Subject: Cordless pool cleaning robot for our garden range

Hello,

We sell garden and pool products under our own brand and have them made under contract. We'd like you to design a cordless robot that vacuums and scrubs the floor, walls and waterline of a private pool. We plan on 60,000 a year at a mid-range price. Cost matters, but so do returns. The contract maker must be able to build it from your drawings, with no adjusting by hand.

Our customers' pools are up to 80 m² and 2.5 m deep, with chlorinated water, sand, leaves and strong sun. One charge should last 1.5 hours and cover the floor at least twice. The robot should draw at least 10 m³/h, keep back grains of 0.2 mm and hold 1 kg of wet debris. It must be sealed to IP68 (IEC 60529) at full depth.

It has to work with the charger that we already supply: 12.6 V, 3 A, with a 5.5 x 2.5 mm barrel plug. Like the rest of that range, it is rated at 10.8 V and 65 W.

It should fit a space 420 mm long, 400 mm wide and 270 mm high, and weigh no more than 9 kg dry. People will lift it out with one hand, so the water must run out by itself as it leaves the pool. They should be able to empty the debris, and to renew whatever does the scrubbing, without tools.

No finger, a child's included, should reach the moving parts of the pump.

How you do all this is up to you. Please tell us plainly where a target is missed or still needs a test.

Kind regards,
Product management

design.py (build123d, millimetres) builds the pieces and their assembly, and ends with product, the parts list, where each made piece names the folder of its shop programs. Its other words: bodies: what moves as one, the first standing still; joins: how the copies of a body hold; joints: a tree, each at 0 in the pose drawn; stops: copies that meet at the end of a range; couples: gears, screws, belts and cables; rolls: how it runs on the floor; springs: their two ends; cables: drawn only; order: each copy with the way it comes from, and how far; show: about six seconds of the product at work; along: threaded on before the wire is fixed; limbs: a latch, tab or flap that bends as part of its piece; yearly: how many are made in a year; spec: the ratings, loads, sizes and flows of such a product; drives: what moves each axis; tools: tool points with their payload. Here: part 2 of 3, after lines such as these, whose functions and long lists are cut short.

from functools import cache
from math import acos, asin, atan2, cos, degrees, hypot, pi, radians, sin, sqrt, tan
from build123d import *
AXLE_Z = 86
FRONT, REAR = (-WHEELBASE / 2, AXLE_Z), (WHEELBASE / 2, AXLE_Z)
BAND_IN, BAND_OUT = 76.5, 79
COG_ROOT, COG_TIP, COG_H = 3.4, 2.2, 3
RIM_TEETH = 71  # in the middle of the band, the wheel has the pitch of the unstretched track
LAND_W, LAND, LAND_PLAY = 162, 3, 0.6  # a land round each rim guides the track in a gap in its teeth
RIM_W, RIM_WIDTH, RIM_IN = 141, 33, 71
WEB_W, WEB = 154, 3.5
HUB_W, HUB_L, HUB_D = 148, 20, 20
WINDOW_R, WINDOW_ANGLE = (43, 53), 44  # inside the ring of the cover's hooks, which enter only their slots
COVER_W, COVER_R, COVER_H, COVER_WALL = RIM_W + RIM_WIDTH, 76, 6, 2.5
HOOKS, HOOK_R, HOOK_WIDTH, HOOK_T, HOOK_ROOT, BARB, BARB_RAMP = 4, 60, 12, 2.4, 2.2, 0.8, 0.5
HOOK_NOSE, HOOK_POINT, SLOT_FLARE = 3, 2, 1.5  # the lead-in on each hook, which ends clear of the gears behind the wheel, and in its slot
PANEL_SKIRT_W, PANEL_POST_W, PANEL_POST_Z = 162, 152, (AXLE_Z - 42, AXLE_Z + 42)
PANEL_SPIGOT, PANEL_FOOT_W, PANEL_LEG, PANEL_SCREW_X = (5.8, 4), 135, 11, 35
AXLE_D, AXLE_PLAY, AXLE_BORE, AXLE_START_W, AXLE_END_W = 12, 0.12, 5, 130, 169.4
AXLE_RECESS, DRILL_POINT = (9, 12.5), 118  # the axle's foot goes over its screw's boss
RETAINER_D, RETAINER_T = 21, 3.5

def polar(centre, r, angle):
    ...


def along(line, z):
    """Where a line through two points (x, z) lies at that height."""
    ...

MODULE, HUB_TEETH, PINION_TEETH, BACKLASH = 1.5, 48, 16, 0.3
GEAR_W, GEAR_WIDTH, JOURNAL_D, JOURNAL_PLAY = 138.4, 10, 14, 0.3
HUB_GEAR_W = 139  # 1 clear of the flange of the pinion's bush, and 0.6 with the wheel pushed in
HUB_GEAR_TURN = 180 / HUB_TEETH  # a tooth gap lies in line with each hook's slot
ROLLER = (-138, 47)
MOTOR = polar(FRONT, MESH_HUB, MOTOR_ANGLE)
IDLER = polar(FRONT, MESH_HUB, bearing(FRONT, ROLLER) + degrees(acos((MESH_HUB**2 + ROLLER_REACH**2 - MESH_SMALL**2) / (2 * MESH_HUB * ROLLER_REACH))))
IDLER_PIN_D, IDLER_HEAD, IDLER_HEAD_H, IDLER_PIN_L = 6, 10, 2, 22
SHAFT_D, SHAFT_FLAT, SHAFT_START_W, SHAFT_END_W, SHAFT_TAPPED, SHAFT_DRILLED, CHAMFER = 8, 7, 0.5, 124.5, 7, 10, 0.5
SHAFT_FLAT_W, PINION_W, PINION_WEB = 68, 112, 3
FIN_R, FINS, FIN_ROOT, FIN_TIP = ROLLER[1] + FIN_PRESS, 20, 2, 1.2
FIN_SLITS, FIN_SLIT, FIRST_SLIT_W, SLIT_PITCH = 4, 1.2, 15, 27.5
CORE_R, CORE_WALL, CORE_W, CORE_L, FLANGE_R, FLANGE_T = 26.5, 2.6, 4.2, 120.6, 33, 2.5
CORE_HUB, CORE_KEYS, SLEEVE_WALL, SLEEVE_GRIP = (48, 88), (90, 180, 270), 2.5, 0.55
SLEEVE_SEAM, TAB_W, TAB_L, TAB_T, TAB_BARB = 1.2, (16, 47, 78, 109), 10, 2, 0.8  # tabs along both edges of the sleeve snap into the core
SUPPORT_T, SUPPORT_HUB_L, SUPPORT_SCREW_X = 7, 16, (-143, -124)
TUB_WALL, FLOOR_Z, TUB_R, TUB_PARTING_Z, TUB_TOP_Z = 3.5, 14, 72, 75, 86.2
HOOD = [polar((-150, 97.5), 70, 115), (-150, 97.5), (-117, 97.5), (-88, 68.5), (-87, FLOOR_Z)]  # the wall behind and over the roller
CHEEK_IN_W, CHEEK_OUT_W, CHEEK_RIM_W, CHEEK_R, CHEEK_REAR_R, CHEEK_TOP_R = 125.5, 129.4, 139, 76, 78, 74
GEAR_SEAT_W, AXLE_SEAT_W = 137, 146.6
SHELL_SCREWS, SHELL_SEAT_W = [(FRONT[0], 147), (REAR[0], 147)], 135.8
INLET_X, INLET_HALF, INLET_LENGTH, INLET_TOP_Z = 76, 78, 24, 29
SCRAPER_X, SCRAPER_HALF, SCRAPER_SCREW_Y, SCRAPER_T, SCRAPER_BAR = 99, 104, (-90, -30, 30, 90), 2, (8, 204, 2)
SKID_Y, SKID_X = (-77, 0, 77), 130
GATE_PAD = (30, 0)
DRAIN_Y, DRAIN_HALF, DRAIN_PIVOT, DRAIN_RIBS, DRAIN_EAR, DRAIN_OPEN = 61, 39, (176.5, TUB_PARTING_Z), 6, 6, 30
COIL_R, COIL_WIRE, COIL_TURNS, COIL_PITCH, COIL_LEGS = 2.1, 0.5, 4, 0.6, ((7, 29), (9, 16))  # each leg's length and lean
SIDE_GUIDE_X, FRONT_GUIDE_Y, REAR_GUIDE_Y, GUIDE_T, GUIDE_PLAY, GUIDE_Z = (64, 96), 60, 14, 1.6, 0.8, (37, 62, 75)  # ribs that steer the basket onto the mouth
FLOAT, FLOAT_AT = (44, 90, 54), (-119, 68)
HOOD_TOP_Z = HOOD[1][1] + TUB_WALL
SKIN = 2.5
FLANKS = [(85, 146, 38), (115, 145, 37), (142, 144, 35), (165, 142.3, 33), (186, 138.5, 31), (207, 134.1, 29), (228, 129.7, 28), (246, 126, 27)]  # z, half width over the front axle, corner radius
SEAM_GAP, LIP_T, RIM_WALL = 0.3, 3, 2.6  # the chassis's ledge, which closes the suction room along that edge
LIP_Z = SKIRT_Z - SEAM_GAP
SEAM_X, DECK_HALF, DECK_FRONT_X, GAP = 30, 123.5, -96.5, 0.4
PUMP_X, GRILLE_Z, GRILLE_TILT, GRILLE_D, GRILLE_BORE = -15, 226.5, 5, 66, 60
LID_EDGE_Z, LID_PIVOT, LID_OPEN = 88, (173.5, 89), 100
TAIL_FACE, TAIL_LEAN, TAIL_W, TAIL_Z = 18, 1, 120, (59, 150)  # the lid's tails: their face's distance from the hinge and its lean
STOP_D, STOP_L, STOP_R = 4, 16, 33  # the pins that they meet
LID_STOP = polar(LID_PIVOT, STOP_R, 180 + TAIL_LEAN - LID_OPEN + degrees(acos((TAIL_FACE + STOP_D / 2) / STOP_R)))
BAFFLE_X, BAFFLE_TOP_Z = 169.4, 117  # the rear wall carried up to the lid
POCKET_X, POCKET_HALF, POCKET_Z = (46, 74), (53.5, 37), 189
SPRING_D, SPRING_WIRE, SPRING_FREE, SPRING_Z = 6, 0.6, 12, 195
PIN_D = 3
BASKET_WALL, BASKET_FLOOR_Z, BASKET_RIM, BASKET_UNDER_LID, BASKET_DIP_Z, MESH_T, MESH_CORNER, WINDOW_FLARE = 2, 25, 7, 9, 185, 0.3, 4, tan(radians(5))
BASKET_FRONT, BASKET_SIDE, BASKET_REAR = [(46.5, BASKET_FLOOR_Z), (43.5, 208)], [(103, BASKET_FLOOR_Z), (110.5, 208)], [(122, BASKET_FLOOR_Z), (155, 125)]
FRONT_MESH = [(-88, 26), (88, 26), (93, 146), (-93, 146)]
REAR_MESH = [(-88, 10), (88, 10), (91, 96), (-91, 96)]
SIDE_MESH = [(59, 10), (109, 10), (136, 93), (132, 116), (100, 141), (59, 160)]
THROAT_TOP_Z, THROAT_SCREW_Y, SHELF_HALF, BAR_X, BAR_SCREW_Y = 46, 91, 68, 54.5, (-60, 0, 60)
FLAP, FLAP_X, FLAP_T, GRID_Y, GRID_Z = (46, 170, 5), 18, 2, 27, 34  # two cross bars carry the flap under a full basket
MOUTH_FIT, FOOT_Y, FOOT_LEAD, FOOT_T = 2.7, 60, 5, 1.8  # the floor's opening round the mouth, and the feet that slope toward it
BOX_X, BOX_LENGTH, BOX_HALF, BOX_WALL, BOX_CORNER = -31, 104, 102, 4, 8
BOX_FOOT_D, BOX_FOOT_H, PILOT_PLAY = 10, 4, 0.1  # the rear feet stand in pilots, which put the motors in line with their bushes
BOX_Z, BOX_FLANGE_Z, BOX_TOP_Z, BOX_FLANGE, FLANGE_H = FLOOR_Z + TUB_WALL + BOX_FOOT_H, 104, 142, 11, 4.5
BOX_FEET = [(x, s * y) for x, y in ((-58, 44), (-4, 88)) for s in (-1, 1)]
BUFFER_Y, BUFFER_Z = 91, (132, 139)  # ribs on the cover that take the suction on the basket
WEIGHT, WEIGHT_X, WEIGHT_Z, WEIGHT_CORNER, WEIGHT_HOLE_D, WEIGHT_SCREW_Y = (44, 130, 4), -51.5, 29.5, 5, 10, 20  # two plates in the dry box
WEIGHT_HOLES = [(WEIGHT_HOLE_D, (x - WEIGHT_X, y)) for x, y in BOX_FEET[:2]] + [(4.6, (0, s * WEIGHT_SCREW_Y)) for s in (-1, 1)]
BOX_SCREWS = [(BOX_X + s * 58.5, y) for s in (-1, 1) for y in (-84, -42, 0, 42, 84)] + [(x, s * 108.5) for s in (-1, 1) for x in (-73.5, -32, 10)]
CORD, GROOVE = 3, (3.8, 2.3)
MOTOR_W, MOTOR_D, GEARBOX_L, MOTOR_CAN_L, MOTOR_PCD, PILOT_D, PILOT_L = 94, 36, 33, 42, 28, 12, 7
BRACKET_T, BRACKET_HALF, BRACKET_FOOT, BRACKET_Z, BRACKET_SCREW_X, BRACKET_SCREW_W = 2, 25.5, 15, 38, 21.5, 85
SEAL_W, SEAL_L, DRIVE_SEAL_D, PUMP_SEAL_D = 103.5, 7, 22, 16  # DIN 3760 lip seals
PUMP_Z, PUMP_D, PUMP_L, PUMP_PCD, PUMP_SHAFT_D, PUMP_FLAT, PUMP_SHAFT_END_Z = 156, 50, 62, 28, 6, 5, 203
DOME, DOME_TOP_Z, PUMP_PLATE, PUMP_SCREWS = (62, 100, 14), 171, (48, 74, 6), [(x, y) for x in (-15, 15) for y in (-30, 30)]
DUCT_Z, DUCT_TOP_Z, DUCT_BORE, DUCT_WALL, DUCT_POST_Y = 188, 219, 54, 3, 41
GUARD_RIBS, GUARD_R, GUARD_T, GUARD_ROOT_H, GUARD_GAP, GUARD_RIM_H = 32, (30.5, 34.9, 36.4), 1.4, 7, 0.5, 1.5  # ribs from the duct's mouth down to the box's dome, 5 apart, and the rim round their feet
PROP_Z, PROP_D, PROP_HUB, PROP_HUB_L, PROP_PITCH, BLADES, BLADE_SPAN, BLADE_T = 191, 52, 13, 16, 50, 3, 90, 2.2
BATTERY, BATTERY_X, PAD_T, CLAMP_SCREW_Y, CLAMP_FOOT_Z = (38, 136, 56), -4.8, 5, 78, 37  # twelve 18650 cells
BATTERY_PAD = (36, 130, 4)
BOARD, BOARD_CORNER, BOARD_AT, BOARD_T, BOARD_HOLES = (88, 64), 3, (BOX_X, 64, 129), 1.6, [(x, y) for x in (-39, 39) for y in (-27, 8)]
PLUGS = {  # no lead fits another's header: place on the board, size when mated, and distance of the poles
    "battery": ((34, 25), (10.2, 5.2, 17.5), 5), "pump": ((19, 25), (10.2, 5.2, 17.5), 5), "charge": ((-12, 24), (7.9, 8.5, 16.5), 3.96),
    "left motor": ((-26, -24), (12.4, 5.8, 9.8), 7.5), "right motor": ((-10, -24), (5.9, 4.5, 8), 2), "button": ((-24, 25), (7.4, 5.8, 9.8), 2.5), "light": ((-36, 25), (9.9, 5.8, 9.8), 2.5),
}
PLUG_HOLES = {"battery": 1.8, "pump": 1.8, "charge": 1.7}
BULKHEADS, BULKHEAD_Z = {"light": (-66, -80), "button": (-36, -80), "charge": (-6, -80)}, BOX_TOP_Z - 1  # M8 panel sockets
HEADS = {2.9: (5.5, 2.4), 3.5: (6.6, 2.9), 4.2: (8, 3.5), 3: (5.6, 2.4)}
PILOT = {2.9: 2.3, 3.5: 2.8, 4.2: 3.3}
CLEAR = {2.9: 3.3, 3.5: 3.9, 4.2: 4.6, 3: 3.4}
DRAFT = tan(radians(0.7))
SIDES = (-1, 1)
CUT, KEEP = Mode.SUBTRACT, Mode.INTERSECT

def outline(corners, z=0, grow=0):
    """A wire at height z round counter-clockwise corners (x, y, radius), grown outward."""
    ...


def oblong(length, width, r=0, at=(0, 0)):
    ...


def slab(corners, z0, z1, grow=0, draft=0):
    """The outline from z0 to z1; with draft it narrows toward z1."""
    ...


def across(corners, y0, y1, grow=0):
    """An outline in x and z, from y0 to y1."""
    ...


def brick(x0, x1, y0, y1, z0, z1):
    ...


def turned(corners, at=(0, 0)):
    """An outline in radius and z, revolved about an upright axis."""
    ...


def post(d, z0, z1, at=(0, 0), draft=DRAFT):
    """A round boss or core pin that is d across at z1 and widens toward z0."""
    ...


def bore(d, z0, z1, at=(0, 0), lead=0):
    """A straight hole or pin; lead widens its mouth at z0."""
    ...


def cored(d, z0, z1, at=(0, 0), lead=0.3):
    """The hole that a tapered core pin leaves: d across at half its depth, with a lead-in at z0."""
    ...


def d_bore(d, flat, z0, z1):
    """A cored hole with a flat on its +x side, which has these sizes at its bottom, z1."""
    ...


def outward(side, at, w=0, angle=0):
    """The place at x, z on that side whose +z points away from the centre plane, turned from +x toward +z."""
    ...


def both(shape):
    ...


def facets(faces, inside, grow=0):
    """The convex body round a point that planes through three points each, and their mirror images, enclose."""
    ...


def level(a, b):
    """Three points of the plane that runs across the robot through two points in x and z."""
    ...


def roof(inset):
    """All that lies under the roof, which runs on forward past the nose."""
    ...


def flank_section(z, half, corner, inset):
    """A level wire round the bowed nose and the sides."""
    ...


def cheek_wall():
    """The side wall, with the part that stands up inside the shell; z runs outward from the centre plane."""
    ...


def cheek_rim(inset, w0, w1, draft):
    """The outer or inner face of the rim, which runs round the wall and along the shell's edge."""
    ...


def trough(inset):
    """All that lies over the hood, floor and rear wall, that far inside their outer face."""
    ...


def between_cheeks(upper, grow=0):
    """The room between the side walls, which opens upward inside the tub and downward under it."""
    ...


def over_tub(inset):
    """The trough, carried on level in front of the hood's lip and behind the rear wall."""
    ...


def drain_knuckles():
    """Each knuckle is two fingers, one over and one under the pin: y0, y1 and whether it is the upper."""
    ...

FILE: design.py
def cheek_fittings():
    """Rim and bosses on the outside of the left wall, and the holes in them."""
    left, root, r = Plane.XZ, CHEEK_OUT_W - 1, (AXLE_D - AXLE_PLAY) / 2 + 0.04
    solid = [cheek_rim(0, CHEEK_OUT_W, CHEEK_RIM_W, DRAFT) - cheek_rim(RIM_WALL, root, CHEEK_RIM_W + 1, -DRAFT)]
    solid += [post(AXLE_D + 7, root, AXLE_SEAT_W, at) for at in (FRONT, REAR)]
    solid += [post(JOURNAL_D + 8, root, GEAR_SEAT_W, at) for at in (MOTOR, ROLLER)] + [post(IDLER_PIN_D + 6, root, GEAR_W - 0.3, IDLER)]
    solid += [post(8, root, SHELL_SEAT_W, at) for at in SHELL_SCREWS] + [post(9.5, root, PANEL_POST_W, (0, z)) for z in PANEL_POST_Z]
    solid += [bore(7.5, root, CHEEK_RIM_W - 1, LID_PIVOT), post(9, root, SHELL_SEAT_W, LID_STOP)] + [post(8, root, PANEL_FOOT_W, (s * PANEL_SCREW_X, AXLE_Z)) for s in SIDES]
    gusset = across([(8.5, root), (25, root), (25, root + 2), (8.5, AXLE_SEAT_W - 2)], -2, 2) & slab(oblong(80, 2.2), root, 150, 0, DRAFT)
    solid += [Pos(*at) * Rot(0, 0, 60 * k) * gusset for at in (FRONT, REAR) for k in range(6)]
    boss_r, boss_w = AXLE_RECESS[0] / 2 - 0.2, AXLE_START_W + AXLE_RECESS[1] - 0.5
    socket = turned([(PILOT[4.2] / 2, 120), (PILOT[4.2] / 2, boss_w), (boss_r - 0.15, boss_w), (boss_r, AXLE_START_W), (r, AXLE_START_W), (r, AXLE_SEAT_W - 0.4), (r + 0.5, AXLE_SEAT_W + 0.1), (0, AXLE_SEAT_W + 0.1), (0, 120)])
    holes = [(at, socket) for at in (FRONT, REAR)] + [(at, bore(JOURNAL_D + 2, GEAR_SEAT_W, 120, lead=0.4)) for at in (MOTOR, ROLLER)]
    holes += [(IDLER, bore(IDLER_PIN_D - 0.04, GEAR_W - 0.3, 120, lead=0.3)), (LID_PIVOT, bore(PIN_D - 0.04, CHEEK_RIM_W + 0.5, 120)), (LID_STOP, bore(STOP_D - 0.04, SHELL_SEAT_W, 120, lead=0.3))]
    holes += [(at, bore(PILOT[3.5], SHELL_SEAT_W, 120, lead=0.3)) for at in SHELL_SCREWS] + [((s * PANEL_SCREW_X, AXLE_Z), bore(PILOT[3.5], PANEL_FOOT_W, 120, lead=0.3)) for s in SIDES]
    holes += [((0, z), cored(PANEL_SPIGOT[0], PANEL_POST_W, CHEEK_OUT_W)) for z in PANEL_POST_Z]
    return [left * s for s in solid], holes


def basket_guides():
    """Ramps at the sides, front and rear of the filter bay, which end beside the basket's foot."""
    (low, middle, high), z = GUIDE_Z, FLOOR_Z
    side, front = BASKET_SIDE[0][0] + GUIDE_PLAY, BASKET_FRONT[0][0] - GUIDE_PLAY
    rear = [(along(BASKET_REAR, at) + GUIDE_PLAY, at) for at in (middle, z)]
    blade = lambda top, *plan: slab(oblong(*plan), top, z, 0, -0.75 * DRAFT)
    ramp = Plane.YZ * slab([(side, z), (CHEEK_IN_W + 2, z), (CHEEK_IN_W + 2, high), (side + 0.5, low)], 0, 150)
    guides = [ramp & blade(high, GUIDE_T, 400, 0, (x, 0)) for x in SIDE_GUIDE_X]
    guides += [across([(front - 16, z), (front + 0.2, z), (front - 0.2, low), (front - 13, middle), (front - 15, middle)], 0, 100) & blade(middle, 400, GUIDE_T, 0, (0, FRONT_GUIDE_Y))]
    guides += [across([(rear[0][0] + 3, z), (rear[0][0] + 2, middle), *rear], 0, 100) & blade(middle, 400, GUIDE_T, 0, (0, REAR_GUIDE_Y))]
    return [half for guide in guides for half in both(guide)]


def make_chassis():
    fittings, holes = cheek_fittings()
    floor_top, (pivot_x, pivot_z) = FLOOR_Z + TUB_WALL, DRAIN_PIVOT
    inlet = oblong(INLET_LENGTH, 2 * INLET_HALF, 5, (INLET_X, 0))
    with BuildPart() as tub:
        add(both(Plane.XZ * cheek_wall()))
        add(trough(TUB_WALL).fuse(brick(-290, -150, -200, 200, LIP_Z, 250), brick(160, 290, -200, 200, TUB_TOP_Z, 250), brick(160, 290, -200, 200, TUB_PARTING_Z, 250) - trough(0)) & between_cheeks(True), mode=CUT)
        add(between_cheeks(False) - over_tub(0), mode=CUT)
        lip = Solid.extrude(Face(flank_section(LIP_Z, *FLANKS[1][1:], 1.2)), (0, 0, -LIP_T))  # a lip under the shell's nose
        add((lip & brick(-200, -150, -CHEEK_OUT_W + 2, CHEEK_OUT_W - 2, 0, 200)) - trough(1))
        add([half for f in fittings for half in both(f)])
        add([outward(s, at, 0, 25) * hole for s in SIDES for at, hole in holes], mode=CUT)
        add(slab(oblong(2.4, 2 * TAIL_W - 1.2, 0, (BAFFLE_X, 0)), TUB_TOP_Z - 1, BAFFLE_TOP_Z, 0, DRAFT) & roof(SKIN + SEAM_GAP))  # shuts the gap under the lid's edge
        # suction mouth, with bosses for the scraper behind it
        add([slab(inlet, floor_top - 1, INLET_TOP_Z, 2.2, DRAFT), *(post(6.6, floor_top - 1, floor_top + 6, (SCRAPER_X, y)) for y in SCRAPER_SCREW_Y)])
        add([slab(inlet, FLOOR_Z - 1, INLET_TOP_Z + 1, 0.2, DRAFT), *(bore(PILOT[2.9], FLOOR_Z - 1, floor_top + 7, (SCRAPER_X, y)) for y in SCRAPER_SCREW_Y)], mode=CUT)
        add([guide & trough(1) for guide in basket_guides()])
        # skids, and the pad that takes the gate
        add([(across([(SKID_X - 12, 10, 11.8), (SKID_X + 12, 10, 11.8), (SKID_X + 12.4, 39), (SKID_X - 12.4, 39)], y - 3, y + 3) & slab(oblong(60, 2.8, 0, (SKID_X, y)), 40, 5, 0, DRAFT)) - trough(1) for y in SKID_Y])
        add(post(5, FLOOR_Z + 1, AXLE_Z - CHEEK_R - 0.5, GATE_PAD))
        # drain windows and the knuckles of their flaps
        add([slab(oblong(18, 19, 2, (156, s * DRAIN_Y + k * 23)), 20, 70, 0, -DRAFT) for s in SIDES for k in (-1, 0, 1)], mode=CUT)
        for y0, y1, upper in drain_knuckles():
            way = 1 if upper else -1
            finger = [(170, pivot_z), (pivot_x + 4, pivot_z), (pivot_x + 4, pivot_z + way * 4, 3.9), (169.6, pivot_z + way * 4.2)]
            add(across(finger[::way], y0, y1) - outward(1, DRAIN_PIVOT) * bore(PIN_D + 0.25, -130, 130))
        # pilots for the drive unit, one round and one long
        for (x, y), slack in zip(BOX_FEET[2:], (0, 2)):
            pilot, d = oblong(BOX_FOOT_D, BOX_FOOT_D + slack, BOX_FOOT_D / 2 - 0.05, (x, y)), PILOT_PLAY / 2
            add(slab(pilot, floor_top - 1, BOX_Z - 1, 2.4, DRAFT))
            add([slab(pilot, floor_top, BOX_Z, d), slab(pilot, BOX_Z - 2, BOX_Z, d, -0.8)], mode=CUT)
        # fences round the floats, and holes for the drive unit and the roller's support
        for s in SIDES:
            x, y = FLOAT_AT[0], s * FLOAT_AT[1]
            ribs = [slab(oblong(FLOAT[0] + 5, 2.2, 0, (x, y + e * (FLOAT[1] / 2 + 1.5))), 70, HOOD_TOP_Z + 10, 0.3, DRAFT) for e in SIDES]
            ribs += [slab(oblong(FLOAT[0] - 14, 2, 0, (x + 7, y + e * 25)), 70, HOOD_TOP_Z, 0.3, DRAFT) for e in SIDES]
            add([rib & trough(1) for rib in ribs])
        add([bore(CLEAR[4.2], 5, 20, at) for at in BOX_FEET] + [bore(CLEAR[2.9], 90, 105, (x, 0)) for x in SUPPORT_SCREW_X], mode=CUT)
    return tub.part


def make_drain_flap():
    x, z = DRAIN_PIVOT
    with BuildPart() as flap:
        skin = outward(1, REAR) * (bore(2 * TUB_R + 4.6, -DRAIN_HALF, DRAIN_HALF) - bore(2 * TUB_R + 0.15, -50, 50))
        add(skin & brick(120, 190, -50, 50, 29, z - 4.5))
        rib = across([polar(REAR, TUB_R + 1, -49), polar(REAR, TUB_R + 3, -48), (*polar(REAR, TUB_R + 7.5, -36), 50), (*polar(REAR, TUB_R + 7.5, -22), 2), polar(REAR, TUB_R + 1, -21), polar(REAR, TUB_R + 1, -36)], -3, 3)
        rib &= Plane.YZ * slab(oblong(4, 300), 140, 180, 0, 1.5 * DRAFT)
        with GridLocations(0, (2 * DRAIN_HALF - 6) / (DRAIN_RIBS - 1), 1, DRAIN_RIBS):
            add(rib)
        ear = [(x - 5, z - 8), (x - 3.6, z - 8), (x + 4.6, z - 4, 4), (x + 4.6, z + 3, 4), (x + 1.5, z + 6.3), (x - 2.6, z + 6.3), (x - 4.6, z + 2, 4)]  # its heel stops the flap
        ear = across(ear, 30, 45) & Plane.YZ * slab(oblong(DRAIN_EAR, 300, 0, (DRAIN_HALF - DRAIN_EAR / 2, 0)), x - 6, x + 6, -0.02, DRAFT)
        add(both(ear - outward(1, REAR) * bore(2 * TUB_R + 0.6, -50, 50)))
        keeper = across([(x - 6.5, z - 11), (x - 2.5, z - 8, 1), (x - 2, z - 4.6), (x - 5, z - 4.6)], DRAIN_HALF - DRAIN_EAR - 2.9, DRAIN_HALF - DRAIN_EAR - 1.5)
        add(both(keeper))  # it keeps the spring's leg beside the ear, and so the spring on its pin
        slots = [Plane.YZ * slab(oblong(1.6, 6, 0.5, (s * (DRAIN_HALF - DRAIN_EAR / 2), z + e * 5.4)), x + 6, x - 2, 0, 2 * DRAFT) for s in SIDES for e in SIDES]
        add([*slots, outward(1, DRAIN_PIVOT) * bore(PIN_D - 0.06, -50, 50)], mode=CUT)  # the ears are cored
    return flap.part


def drain_coil():
    """The centre line of the spring that shuts a drain flap, about the pivot: its two legs, and the coil between them."""
    (upper, lean_up), (lower, lean_down) = COIL_LEGS
    turns = COIL_TURNS - (lean_up + lean_down) / 360
    coil = Rot(0, 0, 180 + lean_up) * Edge.make_helix(COIL_PITCH, COIL_PITCH * turns, COIL_R)
    first, last = (Vector((coil % t).X, (coil % t).Y).normalized() for t in (0, 1))
    return [Edge.make_line(coil @ 0 - first * upper, coil @ 0 + first * 0.4), coil, Edge.make_line(coil @ 1 - last * 0.4, coil @ 1 + last * lower)]


def make_drain_spring():
    with BuildPart() as spring:
        for edge in drain_coil():
            with BuildSketch(Plane(edge @ 0, z_dir=edge % 0)):
                Circle(COIL_WIRE / 2 - (0.005 if edge.geom_type == GeomType.LINE else 0))
            sweep(path=edge, is_frenet=edge.geom_type != GeomType.LINE)
    return spring.part


def make_scraper():
    with BuildPart() as scraper:
        add(across([(-5, 0), (-5, -SCRAPER_T), (4, -SCRAPER_T, 1), (7.2, -13), (8.4, -13), (6.5, 0)], -SCRAPER_HALF, SCRAPER_HALF))
        add([bore(CLEAR[2.9], -3, 1, (0, y)) for y in SCRAPER_SCREW_Y], mode=CUT)
    return scraper.part


def make_scraper_bar():
    with BuildPart() as bar:
        with BuildSketch():
            with Locations((-0.8, 0)):
                RectangleRounded(*SCRAPER_BAR)
            with Locations([(0, y) for y in SCRAPER_SCREW_Y]):
                Circle(CLEAR[2.9] / 2, mode=CUT)
        extrude(amount=SKIN)
    return bar.part


def make_trim_weight():
    with BuildPart() as weight:
        with BuildSketch():
            RectangleRounded(*WEIGHT[:2], WEIGHT_CORNER)
            for d, at in WEIGHT_HOLES:
                with Locations(at):
                    Circle(d / 2, mode=CUT)
        extrude(amount=WEIGHT[2])
    return weight.part


def make_float():
    with BuildPart() as block:
        Box(*FLOAT)
    return block.part


# ======== Wheels, gears and roller


def gear_wire(teeth, z, shrink=0):
    """Involute teeth of 20 degrees, one of them on +x; shrink takes the draft off every face."""
    pitch = MODULE * teeth / 2
    base, tip, root = pitch * cos(radians(20)), pitch + MODULE - shrink, pitch - 1.25 * MODULE - shrink
    involute = lambda r: tan(acos(min(base / r, 1))) - acos(min(base / r, 1))
    half = lambda r: degrees((pi * MODULE / 2 - BACKLASH / 2 - 2 * shrink) / (2 * pitch) + involute(pitch) - involute(r))
    low, edges = max(base, root), []
    for k in range(teeth):
        at = lambda r, angle: Vector(*polar((0, 0), r, 360 * k / teeth + angle), z)
        up, down = ([at(r, way * half(r)) for r in (low, pitch, tip)] for way in (-1, 1))
        foot = half(low) + (1.5 if root < base else 0)
        if root < base:
            edges.append(Edge.make_line(at(root, -foot), up[0]))
        edges += [Edge.make_three_point_arc(*up), Edge.make_line(up[2], down[2]), Edge.make_three_point_arc(*down[::-1])]
        if root < base:
            edges.append(Edge.make_line(down[0], at(root, foot)))
        edges.append(Edge.make_line(at(root, foot), at(root, 360 / teeth - foot)))
    return Wire(edges)


def gear(teeth, z0, z1):
    """A gear that has its full size at z0 and draft toward z1."""
    return Solid.make_loft([gear_wire(teeth, z0), gear_wire(teeth, z1, 0.8 * DRAFT * abs(z1 - z0))], ruled=True)


def rim_wire(z, shrink):
    """The grooves that take the track's inner teeth, one of them on +x."""
    top, low = BAND_IN - shrink, BAND_IN - COG_H - 0.3 - shrink
    steps = [(top, -COG_ROOT / 2 - 0.3), (low, -COG_TIP / 2 - 0.2), (low, COG_TIP / 2 + 0.2), (top, COG_ROOT / 2 + 0.3)]
    return Wire.make_polygon([Vector(*polar((0, 0), r, 360 * k / RIM_TEETH + degrees((v + shrink * v / abs(v)) / r)), z) for k in range(RIM_TEETH) for r, v in steps])


def wheel(driven):
    """z runs outward from the centre plane."""
    inner, outer, hub_end = WEB_W, WEB_W + WEB, HUB_W + HUB_L
    with BuildPart() as part:
        add([Solid.make_loft([rim_wire(LAND_W, 0.02), rim_wire(edge, 0.02 + 0.9 * DRAFT * abs(edge - LAND_W))], ruled=True) for edge in (RIM_W, COVER_W)])
        add(bore(2 * BAND_IN, LAND_W - LAND / 2, LAND_W + LAND / 2))
        add([post(2 * RIM_IN - 0.4, RIM_W - 1, inner), post(2 * RIM_IN - 0.8, COVER_W + 1, outer)], mode=CUT)
        add([post(HUB_D, inner + 1, HUB_W), post(HUB_D, outer - 1, hub_end)])
        rib = across([(9, outer - 1), (RIM_IN + 0.5, outer - 1), (RIM_IN + 0.5, outer + 7), (9, hub_end - 1.5)], -2, 2) & slab(oblong(200, 2), outer - 1, 180, 0, DRAFT)
        add([Rot(0, 0, 360 / HOOKS * k + e * 17) * rib for k in range(HOOKS) for e in SIDES])
        if driven:
            add(Rot(0, 0, HUB_GEAR_TURN) * gear(HUB_TEETH, inner, HUB_GEAR_W) - post(MODULE * HUB_TEETH - 9, GEAR_W - 1, inner + 1))
        a, (r0, r1) = WINDOW_ANGLE / 2, WINDOW_R
        window = [(*polar((0, 0), r0, -a), 3), (*polar((0, 0), r1, -a), 3), (r1 + 2, 0, 40), (*polar((0, 0), r1, a), 3), (*polar((0, 0), r0, a), 3)]
        with PolarLocations(0, HOOKS, 180 / HOOKS):
            add(slab(window, inner - 0.1, outer + 0.1), mode=CUT)
        half, waist = HOOK_WIDTH / 2 + 0.1, inner + WEB / 2
        slot = [(half, inner - 0.1), (half, waist), (half + SLOT_FLARE, outer + 0.1)]
        with PolarLocations(0, HOOKS):  # flared slots for the cover's hooks
            add(Plane.YZ * slab(slot + [(-y, z) for y, z in slot[::-1]], HOOK_R - 4.3, HOOK_R + 0.1), mode=CUT)
        add([cored(AXLE_D + 2 - 0.05, end, HUB_W + HUB_L / 2, lead=0.4) for end in (HUB_W, hub_end)], mode=CUT)
    return part.part


def make_drive_wheel():
    return wheel(True)


def make_idler_wheel():
    return wheel(False)


def make_axle():
    r, depth = AXLE_RECESS[0] / 2, AXLE_RECESS[1]
    with BuildPart() as axle:
        with BuildSketch():
            Circle((AXLE_D - AXLE_PLAY) / 2)
        extrude(amount=AXLE_END_W - AXLE_START_W)
        chamfer(axle.edges().filter_by(GeomType.CIRCLE), CHAMFER)
        Hole(AXLE_BORE / 2)
        add(turned([(0, 0), (r, 0), (r, depth), (0, depth + r / tan(radians(DRILL_POINT / 2)))]), mode=CUT)
    return axle.part


def make_retainer():
    with BuildPart() as retainer:
        add(turned([(CLEAR[4.2] / 2, 0), (RETAINER_D / 2, 0), (RETAINER_D / 2 - 0.05, RETAINER_T, 1.5), (CLEAR[4.2] / 2, RETAINER_T)]))
    return retainer.part


def make_pinion():
    """It drives the wheel from the motor's shaft, and the roller by its shaft; z runs outward from the centre plane."""
    end, web = GEAR_W + GEAR_WIDTH, SHAFT_END_W + PINION_WEB
    with BuildPart() as pinion:
        add(gear(PINION_TEETH, GEAR_W, end))
        r = (JOURNAL_D - JOURNAL_PLAY) / 2
        add(turned([(0, PINION_W), (r - 0.75, PINION_W), (r - 0.26, PINION_W + 0.5), (r, GEAR_W + 1), (0, GEAR_W + 1)]))
        add(d_bore(SHAFT_D + 0.02, SHAFT_FLAT + 0.02, PINION_W, SHAFT_END_W), mode=CUT)
        add(turned([(0, SHAFT_END_W - 1), (CLEAR[3] / 2, SHAFT_END_W - 1), (CLEAR[3] / 2, web), (4, web), (4.2, GEAR_W + 2.5), (7, GEAR_W + 2.5), (7.1, end), (0, end)]), mode=CUT)
    return pinion.part


def make_idler_gear():
    with BuildPart() as idler:
        add(gear(PINION_TEETH, 0, GEAR_WIDTH))
        add([cored(IDLER_PIN_D + 0.2, end, GEAR_WIDTH / 2) for end in (0, GEAR_WIDTH)], mode=CUT)
        add([turned([(5.4, 3), (7.6, 3), (7.7, GEAR_WIDTH), (5.3, GEAR_WIDTH)])], mode=CUT)
    return idler.part


def make_idler_pin():
    r, head = IDLER_PIN_D / 2, IDLER_HEAD / 2
    with BuildPart() as pin:
        add(turned([(0, -IDLER_PIN_L), (r - 0.5, -IDLER_PIN_L), (r, 0.5 - IDLER_PIN_L), (r, 0), (head, 0), (head, IDLER_HEAD_H - 0.4), (head - 0.4, IDLER_HEAD_H), (0, IDLER_HEAD_H)]))
    return pin.part


def core_r(z):
    return CORE_R - DRAFT * (CORE_W + CORE_L - FLANGE_T - z)


def core_bore_r(z):
    """The core is hollow from both ends, up to its web."""
    mid = sum(CORE_HUB) / 2
    return core_r(mid) - CORE_WALL - (0.7 if z < mid else 0.4) + 0.85 * DRAFT * abs(z - mid)


def core_keys(z0, z1, grow):
    """Ribs along the core that drive the sleeve."""
    key = Solid.make_loft([outline(oblong(3.2, 4 - 2 * DRAFT * (CORE_W + CORE_L - z), 0, (core_r(z) - 0.4, 0)), z, grow) for z in (z0, z1)], ruled=True)
    return [Rot(0, 0, angle) * key for angle in CORE_KEYS]


def make_roller_core():
    """z runs outward from the centre plane."""
    end, (a, b) = CORE_W + CORE_L, CORE_HUB
    seat, mid = end - FLANGE_T, (a + b) / 2
    inner = core_bore_r(mid)
    with BuildPart() as core:
        add(turned([(0, CORE_W), (core_r(CORE_W) - 0.5, CORE_W), (core_r(CORE_W + 0.5), CORE_W + 0.5), (CORE_R, seat), (FLANGE_R - 0.1, seat, 0.8), (FLANGE_R, end), (0, end)]))
        add(core_keys(CORE_W + 8, seat + 0.5, 0))
        add([post(2 * core_bore_r(web), mouth, web, draft=0.85 * DRAFT) for mouth, web in ((CORE_W - 1, mid - 1.2), (end + 1, mid + 1.2))], mode=CUT)
        slot = lambda z: oblong(SLEEVE_SEAM + 2 * TAB_T, TAB_L + 0.4, 0, (0, z))
        add([Plane.YZ * slab(slot(z), inner - 2, CORE_R + 1, -0.02, -DRAFT) for z in TAB_W], mode=CUT)  # for the sleeve's tabs
        add([post(SHAFT_D + 4.4, mid, a), post(SHAFT_D + 4.4, mid, b)])
        add([Rot(0, 0, 45 + 90 * k) * (across([(5.5, mid), (inner + 0.8, mid), (inner + 0.8, z), (5.5, z)], -2, 2) & slab(oblong(90, 1.8), mid, 2 * z - mid, 0, DRAFT)) for k in range(4) for z in (a + 3, b - 3)])
        add(make_roller_shaft(), mode=CUT)  # moulded over its shaft, and keyed by the flat
    return core.part


def make_brush_sleeve():  # moulded curled, not as a flat mat
    """It is wrapped round its core, and peels off again with the roller in place."""
    z0, z1 = CORE_W, CORE_W + CORE_L - FLANGE_T - 0.2
    r, edge, back = CORE_R + SLEEVE_WALL, SLEEVE_SEAM / 2, SLEEVE_SEAM / 2 + TAB_T
    with BuildSketch() as fin:
        with BuildLine():
            neck = FIN_R - FIN_TIP / 2
            Polyline((neck, FIN_TIP / 2), (r - 0.5, FIN_ROOT / 2), (r - 0.5, -FIN_ROOT / 2), (neck, -FIN_TIP / 2))
            ThreePointArc((neck, -FIN_TIP / 2), (FIN_R, 0), (neck, FIN_TIP / 2))
        make_face()
    with BuildPart() as sleeve:
        with BuildSketch(Plane.XY.offset(z0)):
            with PolarLocations(0, FINS, 180 / FINS):
                add(fin.sketch)
        extrude(amount=z1 - z0)
        with Locations([(0, 0, FIRST_SLIT_W + k * SLIT_PITCH) for k in range(FIN_SLITS)]):
            Cylinder(FIN_R + 1, FIN_SLIT, mode=CUT)
        add(bore(2 * r, z0, z1))
        add([turned([(0, z0), (core_r(z0) - SLEEVE_GRIP, z0), (core_r(z1) - SLEEVE_GRIP, z1), (0, z1)]), *core_keys(CORE_W + 7, z1 + 1, 0.05)], mode=CUT)
        add(brick(0, r + 1, -edge, edge, z0 - 1, z1 + 1), mode=CUT)  # the seam and its barbed tabs
        for z in TAB_W:
            catch = core_bore_r(z) - 0.4
            tab = [(catch - 3, edge), (r - 1, edge), (r - 1, back), (catch, back), (catch, back + TAB_BARB), (catch - 0.6, back + TAB_BARB), (catch - 3, back - 0.6)]
            add(both(slab(tab, z - TAB_L / 2, z + TAB_L / 2)))
    return sleeve.part


def make_roller_shaft():
    end = SHAFT_END_W
    with BuildPart() as shaft:
        with BuildSketch(Plane.XY.offset(SHAFT_START_W)):
            Circle(SHAFT_D / 2)
        extrude(amount=end - SHAFT_START_W)
        chamfer(shaft.edges().filter_by(GeomType.CIRCLE), CHAMFER)
        add(brick(SHAFT_FLAT - SHAFT_D / 2, 9, -9, 9, SHAFT_FLAT_W, end + 1), mode=CUT)
        add([bore(3, end, end - SHAFT_TAPPED), turned([(0, end - SHAFT_DRILLED - 0.75), (1.25, end - SHAFT_DRILLED), (1.25, end), (0, end)])], mode=CUT)  # M3
    return shaft.part


def make_roller_support():
    """x and y are the robot's x and z from the roller's axis."""
    half, top = SUPPORT_T / 2, HOOD[1][1] - ROLLER[1]
    xs = [x - ROLLER[0] for x in SUPPORT_SCREW_X]
    with BuildPart() as support:
        add(turned([(0, -1.2), (FLANGE_R - 3, -1.2), (FLANGE_R - 2.9, -half), (FLANGE_R - 0.1, -half, 1.2), (FLANGE_R, 0), (FLANGE_R - 0.1, half, 1.2), (FLANGE_R - 2.9, half), (FLANGE_R - 3, 1.2), (0, 1.2)]))
        add([post(SHAFT_D + 5, 0, s * SUPPORT_HUB_L / 2) for s in SIDES])
        add(slab([(xs[0], FLANGE_R - 2), (xs[1], 28), (xs[1], top), (xs[0], top)], -1.2, 1.2))
        upright = Rot(-90, 0, 0)
        add([upright * bore(6.6, sqrt(FLANGE_R**2 - x**2) - 2, top, (x, 0)) for x in xs])
        add([bore(SHAFT_D + 0.2, 0, s * (SUPPORT_HUB_L / 2 + 1)) for s in SIDES] + [upright * cored(PILOT[2.9], top, sqrt(FLANGE_R**2 - x**2) - 0.5, (x, 0)) for x in xs], mode=CUT)
    return support.part


# ======== Filter basket


@cache
def basket_form(inset):
    (y0, z0), (y1, z1) = BASKET_SIDE
    body = facets([level(*BASKET_FRONT), level(*BASKET_REAR), [(0, y0, z0), (10, y0, z0), (0, y1, z1)], level((0, z0), (1, z0)), level((0, 240), (1, 240))], (80, 0, 100), -inset)
    return body.fillet(12 - inset, [e for e in body.edges() if abs((e % 0.5).Z) > 0.5])


@cache
def basket_top(inset):
    """All that lies under the basket's rim, which follows the lid and dips to pass the latch."""
    dip = [(-58, BASKET_DIP_Z, 6), (58, BASKET_DIP_Z, 6), (112, BASKET_DIP_Z + 60), (-112, BASKET_DIP_Z + 60)]
    return roof(BASKET_UNDER_LID + inset) - Plane.YZ * slab(dip, 0, 58, inset)


def mesh_walls():
    """For each wall: the plane that its mesh lies on, the mesh's outline, the bars across it, and the way out."""
    def wall(a, b, x_dir, offset):
        plane = Plane(a, x_dir=x_dir, z_dir=Vector(x_dir).cross(Vector(b) - Vector(a)))
        return plane.offset(offset)

    front, rear = ([(x, 0, z) for x, z in line] for line in (BASKET_FRONT, BASKET_REAR))
    left, right = ([(0, s * y, z) for y, z in BASKET_SIDE] for s in SIDES)
    return [
        (wall(*front, (0, -1, 0), -BASKET_WALL), FRONT_MESH, ((-45, 0, 45), 86), (-1, 0, 0)),
        (wall(*rear, (0, 1, 0), -BASKET_WALL), REAR_MESH, ((-45, 0, 45), 53), (1, 0, 0)),
        (wall(*left, (1, 0, 0), -BASKET_WALL), SIDE_MESH, ((92,), 80), (0, -1, 0)),
        (wall(*right, (1, 0, 0), BASKET_WALL - MESH_T), SIDE_MESH, ((92,), 80), (0, 1, 0)),
    ]


def mesh(corners):
    with BuildPart() as cloth:
        with BuildSketch():
            add(Face(outline([(*c, MESH_CORNER) for c in corners])))
        extrude(amount=MESH_T)
    return cloth.part


def make_front_mesh():
    return mesh(FRONT_MESH)


def make_rear_mesh():
    return mesh(REAR_MESH)


def make_side_mesh():
    return mesh(SIDE_MESH)


def inlet_plan():
    return oblong(INLET_LENGTH, 2 * INLET_HALF, 5, (INLET_X, 0))


def make_basket():
    floor = FLOOR_Z + TUB_WALL
    with BuildPart() as basket:
        add(basket_form(0) & (basket_top(1) + brick(0, 150, -130, 130, 0, 70)))
        add(basket_form(-BASKET_RIM) & (basket_top(0) - basket_top(BASKET_WALL + 0.2)))
        add(basket_form(BASKET_WALL), mode=CUT)
        for plane, corners, (uprights, rail), way in mesh_walls():
            panes = Face(outline([(*c, 7) for c in corners], 0, -4)).cut(*(Face(outline(oblong(5, 400, 0, (u, 100)))) for u in uprights), Face(outline(oblong(400, 5, 0, (0, rail)))))
            flared = lambda pane, depth: Pos(Vector(way) * depth) * (plane * pane.outer_wire().offset_2d(depth * WINDOW_FLARE, Kind.INTERSECTION))
            add([Solid.make_loft([flared(pane, -4), flared(pane, 4)], ruled=True) for pane in panes.faces()] + [plane * mesh(corners)], mode=CUT)
        # feet round the mouth, whose slopes centre the basket on it
        under, rim_x, rim_y = BASKET_FLOOR_Z + 0.5, INLET_LENGTH / 2 + MOUTH_FIT, INLET_HALF + MOUTH_FIT
        foot = lambda start, end, way: [(start, under), (start, BASKET_FLOOR_Z), (start + way * FOOT_LEAD, floor), (end, floor), (end + way * 0.5, under)][::way]
        feet = [across(foot(INLET_X + way * rim_x, end, way), 0, 100) for way, end in ((-1, BASKET_FRONT[0][0] + 1.5), (1, REAR[0]))]
        feet = [f & slab(oblong(400, FOOT_T, 0, (0, FOOT_Y)), under, floor, 0, DRAFT) for f in feet]
        feet += [Plane.YZ * slab(foot(rim_y, THROAT_SCREW_Y, 1), 0, 150) & slab(oblong(FOOT_T, 400, 0, (INLET_X, 0)), under, floor, 0, DRAFT), post(6.6, under, floor, (INLET_X, THROAT_SCREW_Y))]
        add([half for f in feet for half in both(f)])
        add([bore(PILOT[2.9], BASKET_FLOOR_Z + BASKET_WALL, floor + 1.2, (INLET_X, s * THROAT_SCREW_Y), 0.3) for s in SIDES], mode=CUT)
        add(slab(inlet_plan(), 20, 30, MOUTH_FIT), mode=CUT)
    return basket.part


def make_throat():
    floor = BASKET_FLOOR_Z + BASKET_WALL
    with BuildPart() as throat:
        add(slab(inlet_plan(), floor, THROAT_TOP_Z, 5, DRAFT))
        add(slab(oblong(22, 2 * THROAT_SCREW_Y + 12, 8, (INLET_X, 0)), floor, floor + 2))
        add(slab(oblong(10, 2 * SHELF_HALF, 0, (BAR_X + 1, 0)), THROAT_TOP_Z - 2, THROAT_TOP_Z))
        add(slab(oblong(2, 2 * SHELF_HALF, 0, (BAR_X + 5.1, 0)), THROAT_TOP_Z - 1, floor, 0, DRAFT))
        add([post(6.2, THROAT_TOP_Z - 1, THROAT_TOP_Z - 10, (BAR_X, y)) for y in BAR_SCREW_Y])
        add(slab(inlet_plan(), floor - 1, THROAT_TOP_Z + 1, 3, DRAFT), mode=CUT)
        add([slab(oblong(INLET_LENGTH + 7.5, 2, 0, (INLET_X, s * GRID_Y)), THROAT_TOP_Z, GRID_Z, 0, DRAFT) for s in SIDES])
        add([bore(CLEAR[2.9], 20, 32, (INLET_X, s * THROAT_SCREW_Y)) for s in SIDES] + [bore(PILOT[2.9], 50, 30, (BAR_X, y)) for y in BAR_SCREW_Y], mode=CUT)
    return throat.part


def make_inlet_flap():
    with BuildPart() as flap:
        with BuildSketch():
            with Locations((FLAP_X, 0)):
                RectangleRounded(*FLAP)
            with Locations([(0, y) for y in BAR_SCREW_Y]):
                Circle(CLEAR[2.9] / 2, mode=CUT)
        extrude(amount=FLAP_T)
    return flap.part


def make_flap_bar():
    with BuildPart() as bar:
        with BuildSketch():
            RectangleRounded(9, 2 * INLET_HALF, 3)
            with Locations([(0, y) for y in BAR_SCREW_Y]):
                Circle(CLEAR[2.9] / 2, mode=CUT)
        extrude(amount=SKIN)
    return bar.part


# ======== Sealed drive unit


def box_plan():
    return oblong(BOX_LENGTH, 2 * BOX_HALF, BOX_CORNER, (BOX_X, 0))

def dome_plan():
    return oblong(*DOME, (PUMP_X, 0))


BOX_FLOOR_Z = BOX_Z + BOX_WALL
BATTERY_Z = BOX_FLOOR_Z + PAD_T * 0.68  # the pad is squeezed by a third
BRACKET_SCREWS = [(MOTOR[0] + e * BRACKET_SCREW_X, s * BRACKET_SCREW_W) for s in SIDES for e in SIDES]
CLAMP_SCREWS = [(BATTERY_X, s * CLAMP_SCREW_Y) for s in SIDES]
WEIGHT_SCREWS = [(WEIGHT_X, s * WEIGHT_SCREW_Y) for s in SIDES]
BOARD_SCREWS = [(BOARD_AT[0] + x, BOARD_AT[1] - y) for x, y in BOARD_HOLES]
CORD_GROW = 0.9  # the gasket's line lies this far outside the box's foot


def make_motor_box():
    top, under, sole = BOX_FLANGE_Z, BOX_FLANGE_Z - FLANGE_H, BOX_Z - BOX_FOOT_H
    with BuildPart() as box:
        add(slab(box_plan(), BOX_Z, top, 0, -DRAFT))
        fillet(box.faces().sort_by(Axis.Z)[0].edges(), 3)
        add(slab(box_plan(), top, under, BOX_FLANGE, DRAFT))
        add([post(7, under + 1, top - 13, at) for at in BOX_SCREWS] + [post(BOX_FOOT_D, BOX_Z + 1, sole, at) for at in BOX_FEET] + [post(8.4, BOX_Z + 1, sole + 0.5, at) for at in WEIGHT_SCREWS])
        add([outward(s, MOTOR) * post(DRIVE_SEAL_D + 7, BOX_HALF - 1, SEAL_W + SEAL_L + 0.5) for s in SIDES])
        add(slab(box_plan(), BOX_FLOOR_Z, top + 1, -BOX_WALL, -DRAFT), mode=CUT)
        # inside: ribs against the water's pressure, bosses, the battery's cradle and the weights' bed
        add([slab(oblong(5, 2.4, 0, (BOX_X + s * 48, y)), BOX_Z + 1, top - 4, 0, DRAFT * 0.75) for s in SIDES for y in (-50, -17, 17, 50)])
        add([post(8.4, BOX_Z + 1, BOX_Z + 13, at) for at in BOX_FEET] + [post(6.6, BOX_Z + 1, BRACKET_Z, at) for at in BRACKET_SCREWS] + [post(6.6, BOX_Z + 1, CLAMP_FOOT_Z, at) for at in CLAMP_SCREWS])
        add(slab(oblong(2.4, 100, 0, (BATTERY_X - BATTERY[0] / 2 - 1.4, 0)), BOX_Z + 1, BATTERY_Z + 13, 0, DRAFT))
        add([slab(oblong(2.4, WEIGHT[1] - 10, 0, (WEIGHT_X + s * 16, 0)), BOX_Z + 1, WEIGHT_Z, 0, DRAFT) for s in SIDES] + [post(8.4, BOX_Z + 1, WEIGHT_Z, at) for at in WEIGHT_SCREWS])
        add([cored(PILOT[4.2], WEIGHT_Z, sole + 3.3, at) for at in WEIGHT_SCREWS], mode=CUT)
        add([cored(PILOT[2.9], z, BOX_FLOOR_Z + 0.5, at) for z, places in ((BRACKET_Z, BRACKET_SCREWS), (CLAMP_FOOT_Z, CLAMP_SCREWS)) for at in places], mode=CUT)
        add([cored(PILOT[4.2], sole, BOX_Z + 10.5, at) for at in BOX_FEET] + [cored(PILOT[3.5], top, top - 11, at) for at in BOX_SCREWS], mode=CUT)
        seat = bore(DRIVE_SEAL_D, SEAL_W + SEAL_L + 0.5, SEAL_W, lead=0.5) + bore(PILOT_D + 0.1, MOTOR_W, SEAL_W + 1)
        add([outward(s, MOTOR) * seat for s in SIDES], mode=CUT)
        add(slab(box_plan(), top - GROOVE[1], top + 1, CORD_GROW + GROOVE[0] / 2) - slab(box_plan(), top - 5, top + 2, CORD_GROW - GROOVE[0] / 2), mode=CUT)
    return box.part


def make_box_cover():
    base, ceiling, crown = BOX_FLANGE_Z, BOX_TOP_Z - BOX_WALL, DOME_TOP_Z - BOX_WALL
    pump, seals = (PUMP_X, 0), DOME_TOP_Z + 2 * SEAL_L + 0.5
    plate_screws, duct_posts = [(PUMP_X + x, y) for x, y in PUMP_SCREWS], [(PUMP_X, s * DUCT_POST_Y) for s in SIDES]
    with BuildPart() as cover:
        add([slab(box_plan(), base, BOX_TOP_Z, 1, DRAFT), slab(dome_plan(), BOX_TOP_Z - 1, DOME_TOP_Z, 0, DRAFT)])
        for z in (BOX_TOP_Z, DOME_TOP_Z):
            fillet(cover.faces().filter_by_position(Axis.Z, z - 0.01, z + 0.01)[0].outer_wire().edges(), 3)
        add(slab(box_plan(), base, base + BOX_WALL, BOX_FLANGE, DRAFT))
        add([post(PUMP_SEAL_D + 6, DOME_TOP_Z - 1, seals, pump), *(post(7.5, DOME_TOP_Z - 1, DUCT_Z, at) for at in duct_posts)])
        wall, (knee, top) = BOX_X + BOX_LENGTH / 2 - 1, BUFFER_Z
        face = [(along(BASKET_FRONT, z) - SEAM_GAP, z) for z in (base, knee)]
        add(both(across([(wall, base), *face, (face[1][0] - 5, top), (wall, top)], 0, BOX_HALF) & slab(oblong(200, 3, 0, (0, BUFFER_Y)), base, top, 0, DRAFT)))
        add([slab(box_plan(), base - 1, ceiling, 1 - BOX_WALL, DRAFT), slab(dome_plan(), ceiling - 1, crown, -BOX_WALL, DRAFT)], mode=CUT)
        add([post(6.6, crown + 1, PUMP_Z + BRACKET_T, at) for at in plate_screws] + [post(6.6, ceiling + 1, BOARD_AT[2], at) for at in BOARD_SCREWS] + [post(PILOT_D + 5, crown + 1, PUMP_Z + 4.5, pump)])
        add([slab(oblong(BOX_LENGTH - 3, 2.2, 0, (BOX_X, s * 60)), ceiling + 1, ceiling - 5, 0, DRAFT) for s in SIDES])
        add([cored(PILOT[2.9], PUMP_Z + BRACKET_T, crown, at) for at in plate_screws] + [cored(PILOT[2.9], BOARD_AT[2], ceiling, at) for at in BOARD_SCREWS], mode=CUT)
        add([cored(PILOT[3.5], DUCT_Z, DOME_TOP_Z, at) for at in duct_posts] + [post(CLEAR[3.5], base + 5, base - 1, at) for at in BOX_SCREWS], mode=CUT)
        add([bore(PUMP_SEAL_D, seals, DOME_TOP_Z, pump, 0.5), bore(PUMP_SHAFT_D + 1, 160, 180, pump), cored(PILOT_D + 0.15, PUMP_Z + 4.5, crown, pump, 0.4)], mode=CUT)
        add([hole for at in BULKHEADS.values() for hole in (bore(10.2, 130, 150, at), bore(15, BULKHEAD_Z, 150, at))], mode=CUT)
    return cover.part


def make_gasket():
    with BuildPart() as gasket:
        line = outline(box_plan(), 0, CORD_GROW)
        with BuildSketch(Plane(line @ 0, x_dir=(0, 0, 1), z_dir=line % 0)):
            Circle(CORD / 2)
        sweep(path=line)
    return gasket.part


BRACKET_DROP = MOTOR[1] - BRACKET_Z


def make_motor_bracket():
    """The origin is the middle of the motor's face; z runs along the shaft and y up."""
    t, foot = BRACKET_T, -BRACKET_DROP
    section = [(MOTOR_D / 2 + 2, 0), (MOTOR_D / 2 + 2, t), (foot, t, 2 * t), (foot, -BRACKET_FOOT), (foot + t, -BRACKET_FOOT), (foot + t, 0, t)]
    with BuildPart() as bracket:
        add(Plane.YZ * slab(section, -BRACKET_HALF, BRACKET_HALF))
        with BuildSketch():
            Circle(PILOT_D / 2 + 0.1)
            with PolarLocations(MOTOR_PCD / 2, 4, 45):
                Circle(CLEAR[3] / 2)
        extrude(amount=t, mode=CUT)
        with BuildSketch(Plane.XZ.offset(-foot)):
            with Locations([(e * BRACKET_SCREW_X, BRACKET_SCREW_W - MOTOR_W) for e in SIDES]):
                Circle(CLEAR[2.9] / 2)
        extrude(amount=-t, mode=CUT)
    return bracket.part


def make_pump_plate():
    with BuildPart() as plate:
        with BuildSketch():
            RectangleRounded(*PUMP_PLATE)
            Circle(PILOT_D / 2 + 0.1, mode=CUT)
            with PolarLocations(PUMP_PCD / 2, 4, 45):
                Circle(CLEAR[3] / 2, mode=CUT)
            with Locations(PUMP_SCREWS):
                Circle(CLEAR[2.9] / 2, mode=CUT)
        extrude(amount=BRACKET_T)
    return plate.part


def make_battery_pad():
    with BuildPart() as pad:
        with BuildSketch():
            RectangleRounded(*BATTERY_PAD)
        extrude(amount=PAD_T)
    return pad.part


def clamp_profile(grow):
    """The battery's saddle in y and z: its underside, or that far above it."""
    half, top, end = BATTERY[1] / 2 + 0.5 + grow, BATTERY_Z + BATTERY[2] + grow, CLAMP_SCREW_Y + 40
    return [(-end, 0), (end, 0), (end, CLAMP_FOOT_Z + grow), (half + 0.8, CLAMP_FOOT_Z + grow, 1), (half, top, 0.5 + grow), (-half, top, 0.5 + grow), (-half - 0.8, CLAMP_FOOT_Z + grow, 1), (-end, CLAMP_FOOT_Z + grow)]


def make_battery_clamp():
    with BuildPart() as clamp:
        add(Plane.YZ * slab(clamp_profile(SKIN), -15, 15) & slab(oblong(22, 2 * CLAMP_SCREW_Y + 10, 3), CLAMP_FOOT_Z, 100, 0, DRAFT))
        add(Plane.YZ * slab(clamp_profile(0), -16, 16), mode=CUT)
        add([bore(CLEAR[2.9], 30, 45, (0, s * CLAMP_SCREW_Y)) for s in SIDES], mode=CUT)
    return clamp.part


def make_duct():
    r, t, (inner, outer, rim) = DUCT_BORE / 2, DUCT_WALL, GUARD_R
    low = DOME_TOP_Z + GUARD_GAP - DUCT_Z
    with BuildPart() as duct:
        add(turned([(r + 3, 0), (r + 3 + t, 0), (r + 3 + t, 1), (r + t, 5.5, 6), (r + t - 0.3, DUCT_TOP_Z - DUCT_Z), (r - 0.3, DUCT_TOP_Z - DUCT_Z), (r, 4.5, 8)]))
        add([slab(oblong(14, DUCT_POST_Y + 6 - r - 3.5, 2, (0, s * (DUCT_POST_Y + 6 + r + 3.5) / 2)), 0, SKIN) for s in SIDES])
        add([bore(CLEAR[3.5], -1, 4, (0, s * DUCT_POST_Y)) for s in SIDES], mode=CUT)
        # a ring of ribs keeps the leads' slack, and fingers in the open filter bay, out of the propeller
        rib = across([(inner, 0), (inner + 0.2, low), (outer + 0.2, low), (outer, 0)], -GUARD_T, GUARD_T) & slab(oblong(4 * outer, GUARD_T), 0, low, 0, DRAFT)
        root = across([(inner, 0), (outer, 0), (outer - 0.1, 2), (r + t - 1, GUARD_ROOT_H)], -GUARD_T, GUARD_T) & slab(oblong(4 * outer, GUARD_T), 0, GUARD_ROOT_H, 0, DRAFT)
        with PolarLocations(0, GUARD_RIBS):
            add(rib + root)
        # a rim ties the ribs' feet; it lies outside the duct's mouth, and a wall joins it to each ear, so that the mould needs no slides
        wall = turned([(outer + 0.1, low), (rim - 0.2, low), (rim, 0.5), (outer - 0.1, 0.5)])
        add(wall & (brick(-40, 40, -40, 40, low - 1, low + GUARD_RIM_H) + brick(-7, 7, -40, 40, low - 1, 1)))
    return duct.part


def blade_sweep(r0, r1, below, above, span=BLADE_SPAN):
    """A left-hand helicoid about the hub's middle, from below to above it."""
    sections = []
    for k in range(7):
        angle = span * (k / 6 - 0.5)
        z = PROP_HUB_L / 2 - PROP_PITCH * angle / 360
        sections.append(Wire.make_polygon([Vector(*polar((0, 0), r, angle), z + h) for r, h in ((r0, -below), (r1, -below), (r1, above), (r0, above))]))
    return Solid.make_loft(sections)


def make_propeller():
    r, seat = PROP_HUB / 2, PUMP_SHAFT_END_Z - PROP_Z
    with BuildPart() as propeller:
        add(turned([(0, 0), (r - 0.12, 0, 0.8), (r, PROP_HUB_L / 2), (r - 0.12, PROP_HUB_L, 1.2), (0, PROP_HUB_L)]))
        with PolarLocations(0, BLADES):
            add(blade_sweep(r - 1.5, PROP_D / 2, BLADE_T / 2, BLADE_T / 2))
        add([d_bore(PUMP_SHAFT_D + 0.02, PUMP_FLAT + 0.02, 0, seat), bore(CLEAR[3], seat - 1, PROP_HUB_L), bore(7, seat + SKIN, PROP_HUB_L)], mode=CUT)
    return propeller.part


def make_main_board():
    with BuildPart() as board:
        with BuildSketch():
            RectangleRounded(*BOARD, BOARD_CORNER)
            with Locations(BOARD_HOLES):
                Circle(1.6, mode=CUT)
            for name, d in PLUG_HOLES.items():
                at, size, pitch = PLUGS[name]
                with Locations(at), GridLocations(pitch, 0, 2, 1):
                    Circle(d / 2, mode=CUT)
        extrude(amount=BOARD_T)
    return board.part


SPRING_X = (SEAM_X + 4.1, POCKET_X[0] - SKIN - 0.1)


def make_latch_spring():
    with BuildPart() as spring:
        with BuildSketch():
            Circle(SPRING_D / 2)
            Circle(SPRING_D / 2 - SPRING_WIRE, mode=CUT)
        extrude(amount=SPRING_X[1] - SPRING_X[0])
    return spring.part


# ======== Bought parts


@cache
def make_screw(d, length):
    """A pan head screw with a cross recess: ISO 7045 in M3, else ISO 7049."""
    (head, high), r = HEADS[d], d / 2
    tip = [(0, -length), (r - 0.35, -length), (r, 0.36 - length)] if d == 3 else [(0, -length), (0.1 * d, -length), (r, 0.8 * d - length)]
    with BuildPart() as screw:
        add(turned([*tip, (r, 0), (head / 2, 0), (head / 2, high, 0.5 * high), (0, high)]))
        with Locations((0, 0, high)):
            Box(0.55 * head, 0.12 * head, high, mode=CUT)
            Box(0.12 * head, 0.55 * head, high, mode=CUT)
    return screw.part


@cache
def make_grooved_pin(d, length):
    r = d / 2
    return turned([(0, 0), (r - 0.3, 0), (r, 0.3), (r, length - 0.3), (r - 0.3, length), (0, length)])


def make_headed_pin():
    """ISO 8746, 3 x 20; the head's underside lies on z = 0."""
    with BuildPart() as pin:
        add([make_grooved_pin(PIN_D, 20), bore(PIN_D, 0, 1), turned([(0, -2.1), (2.6, -2.1, 2), (2.6, 0), (0, 0)])])
    return pin.part


def make_bush(d, length):
    """A flanged plain bush; the flange's underside lies on z = 0."""
    r = d / 2 + 0.02
    return turned([(r, 1 - length), (d / 2 + 0.55, 1 - length), (d / 2 + 1, 1.8 - length), (d / 2 + 1, 0), (d / 2 + 4, 0), (d / 2 + 4, 1), (r + 0.3, 1), (r, 0.7)])


def make_lip_seal(d, outside):
    """DIN 3760 type A; the dry face lies on z = 0, the spring faces the water."""
    r, h = d / 2, (outside - d) / 2
    ring = [(0.93, 0), (1, 0.1), (1, 0.9), (0.93, 1), (0.76, 1), (0.72, 0.95), (0.72, 0.28)]
    lip = [(0.3, 0.28), (0.25, 0.42), (0.3, 0.56), (0.41, 0.62), (0.41, 0.7), (0.3, 0.76), (0.36, 0.8), (0.36, 0.88), (0.3, 0.95), (0.23, 0.95), (0, 0.72), (0.205, 0.28), (0.22, 0)]
    return turned([(r + a * h, b * SEAL_L) for a, b in ring] + [(r + a * SEAL_L, b * SEAL_L) for a, b in lip])


def motor_face(d, length, pcd, shaft_d):
    """A motor's front part with its pilot and four M3 holes; the face lies on z = 0."""
    with BuildPart() as body:
        add(turned([(0, -length), (d / 2, -length, 0.8), (d / 2, 0, 0.6), (PILOT_D / 2, 0), (PILOT_D / 2, PILOT_L - 0.4), (PILOT_D / 2 - 0.4, PILOT_L), (0, PILOT_L)]))
        with PolarLocations(pcd / 2, 4, 45):
            add(bore(3, 0, -7), mode=CUT)
        add(bore(shaft_d + 0.1, PILOT_L, -12), mode=CUT)
    return body.part


def terminals(z):
    return [brick(s * 12 - 0.25, s * 12 + 0.25, -1.5, 1.5, z + 1, z - 4) for s in SIDES] + [bore(11, z + 1, z - 2)]


def motor_shaft(d, flat, end):
    with BuildPart() as shaft:
        add(turned([(0, -11.9), (d / 2, -11.9), (d / 2, end - 0.5), (d / 2 - 0.5, end), (0, end)]))
        add([brick(flat - d / 2, d, -d, d, end - 13, end + 1), bore(3, end, end - 8)], mode=CUT)
    return shaft.part


def make_gearbox():
    return motor_face(MOTOR_D, GEARBOX_L, MOTOR_PCD, SHAFT_D)


def make_drive_motor():
    end = -GEARBOX_L - MOTOR_CAN_L
    with BuildPart() as motor:
        add([turned([(0, end), (MOTOR_D / 2 - 0.1, end, 1), (MOTOR_D / 2 - 0.1, -GEARBOX_L), (0, -GEARBOX_L)]), *terminals(end)])
    return motor.part


def make_pump_motor():
    with BuildPart() as motor:
        add([motor_face(PUMP_D, PUMP_L, PUMP_PCD, PUMP_SHAFT_D), *terminals(-PUMP_L)])
    return motor.part


def make_battery():
    with BuildPart() as pack:
        add(across(oblong(BATTERY[0], BATTERY[2], 9, (0, BATTERY[2] / 2)), -BATTERY[1] / 2, BATTERY[1] / 2))
    return pack.part


def make_plug(length, width, height):
    """A header with its keyed plug in it."""
    with BuildPart() as plug:
        add([slab(oblong(length, width), 0, 0.55 * height), slab(oblong(length - 1, width - 1.6, 0, (0, -0.3)), 0, height), brick(-1.5, 1.5, 0, width / 2, 0, height - 2)])
    return plug.part


def make_nut(thread, flats, height):
    with BuildPart() as nut:
        with BuildSketch():
            RegularPolygon(flats / 2, 6, major_radius=False)
            Circle(thread / 2, mode=CUT)
        extrude(amount=-height)
    return nut.part


def make_bulkhead():
    """An M8 panel socket to IEC 61076-2-104; the flange's underside lies on z = 0."""
    return turned([(0, -15), (2.4, -15), (2.4, -12), (5, -12), (5, 0), (6.5, 0), (6.5, 2.6), (6.1, 3), (4, 3), (4, -4), (2.7, -4), (2.7, 2.5), (0, 2.5)])


def make_lead_plug():
    """The M8 plug that is screwed into it, about the same origin."""
    return turned([(2.8, -3.5), (3.6, -3.5), (4, -3.1), (4, 3), (5, 3), (5, 7.5), (6.25, 7.5), (6.25, 29.5), (5.45, 29.5), (5.45, 39.5, 1.5), (0, 39.5), (0, 3.5), (2.8, 3.5)])
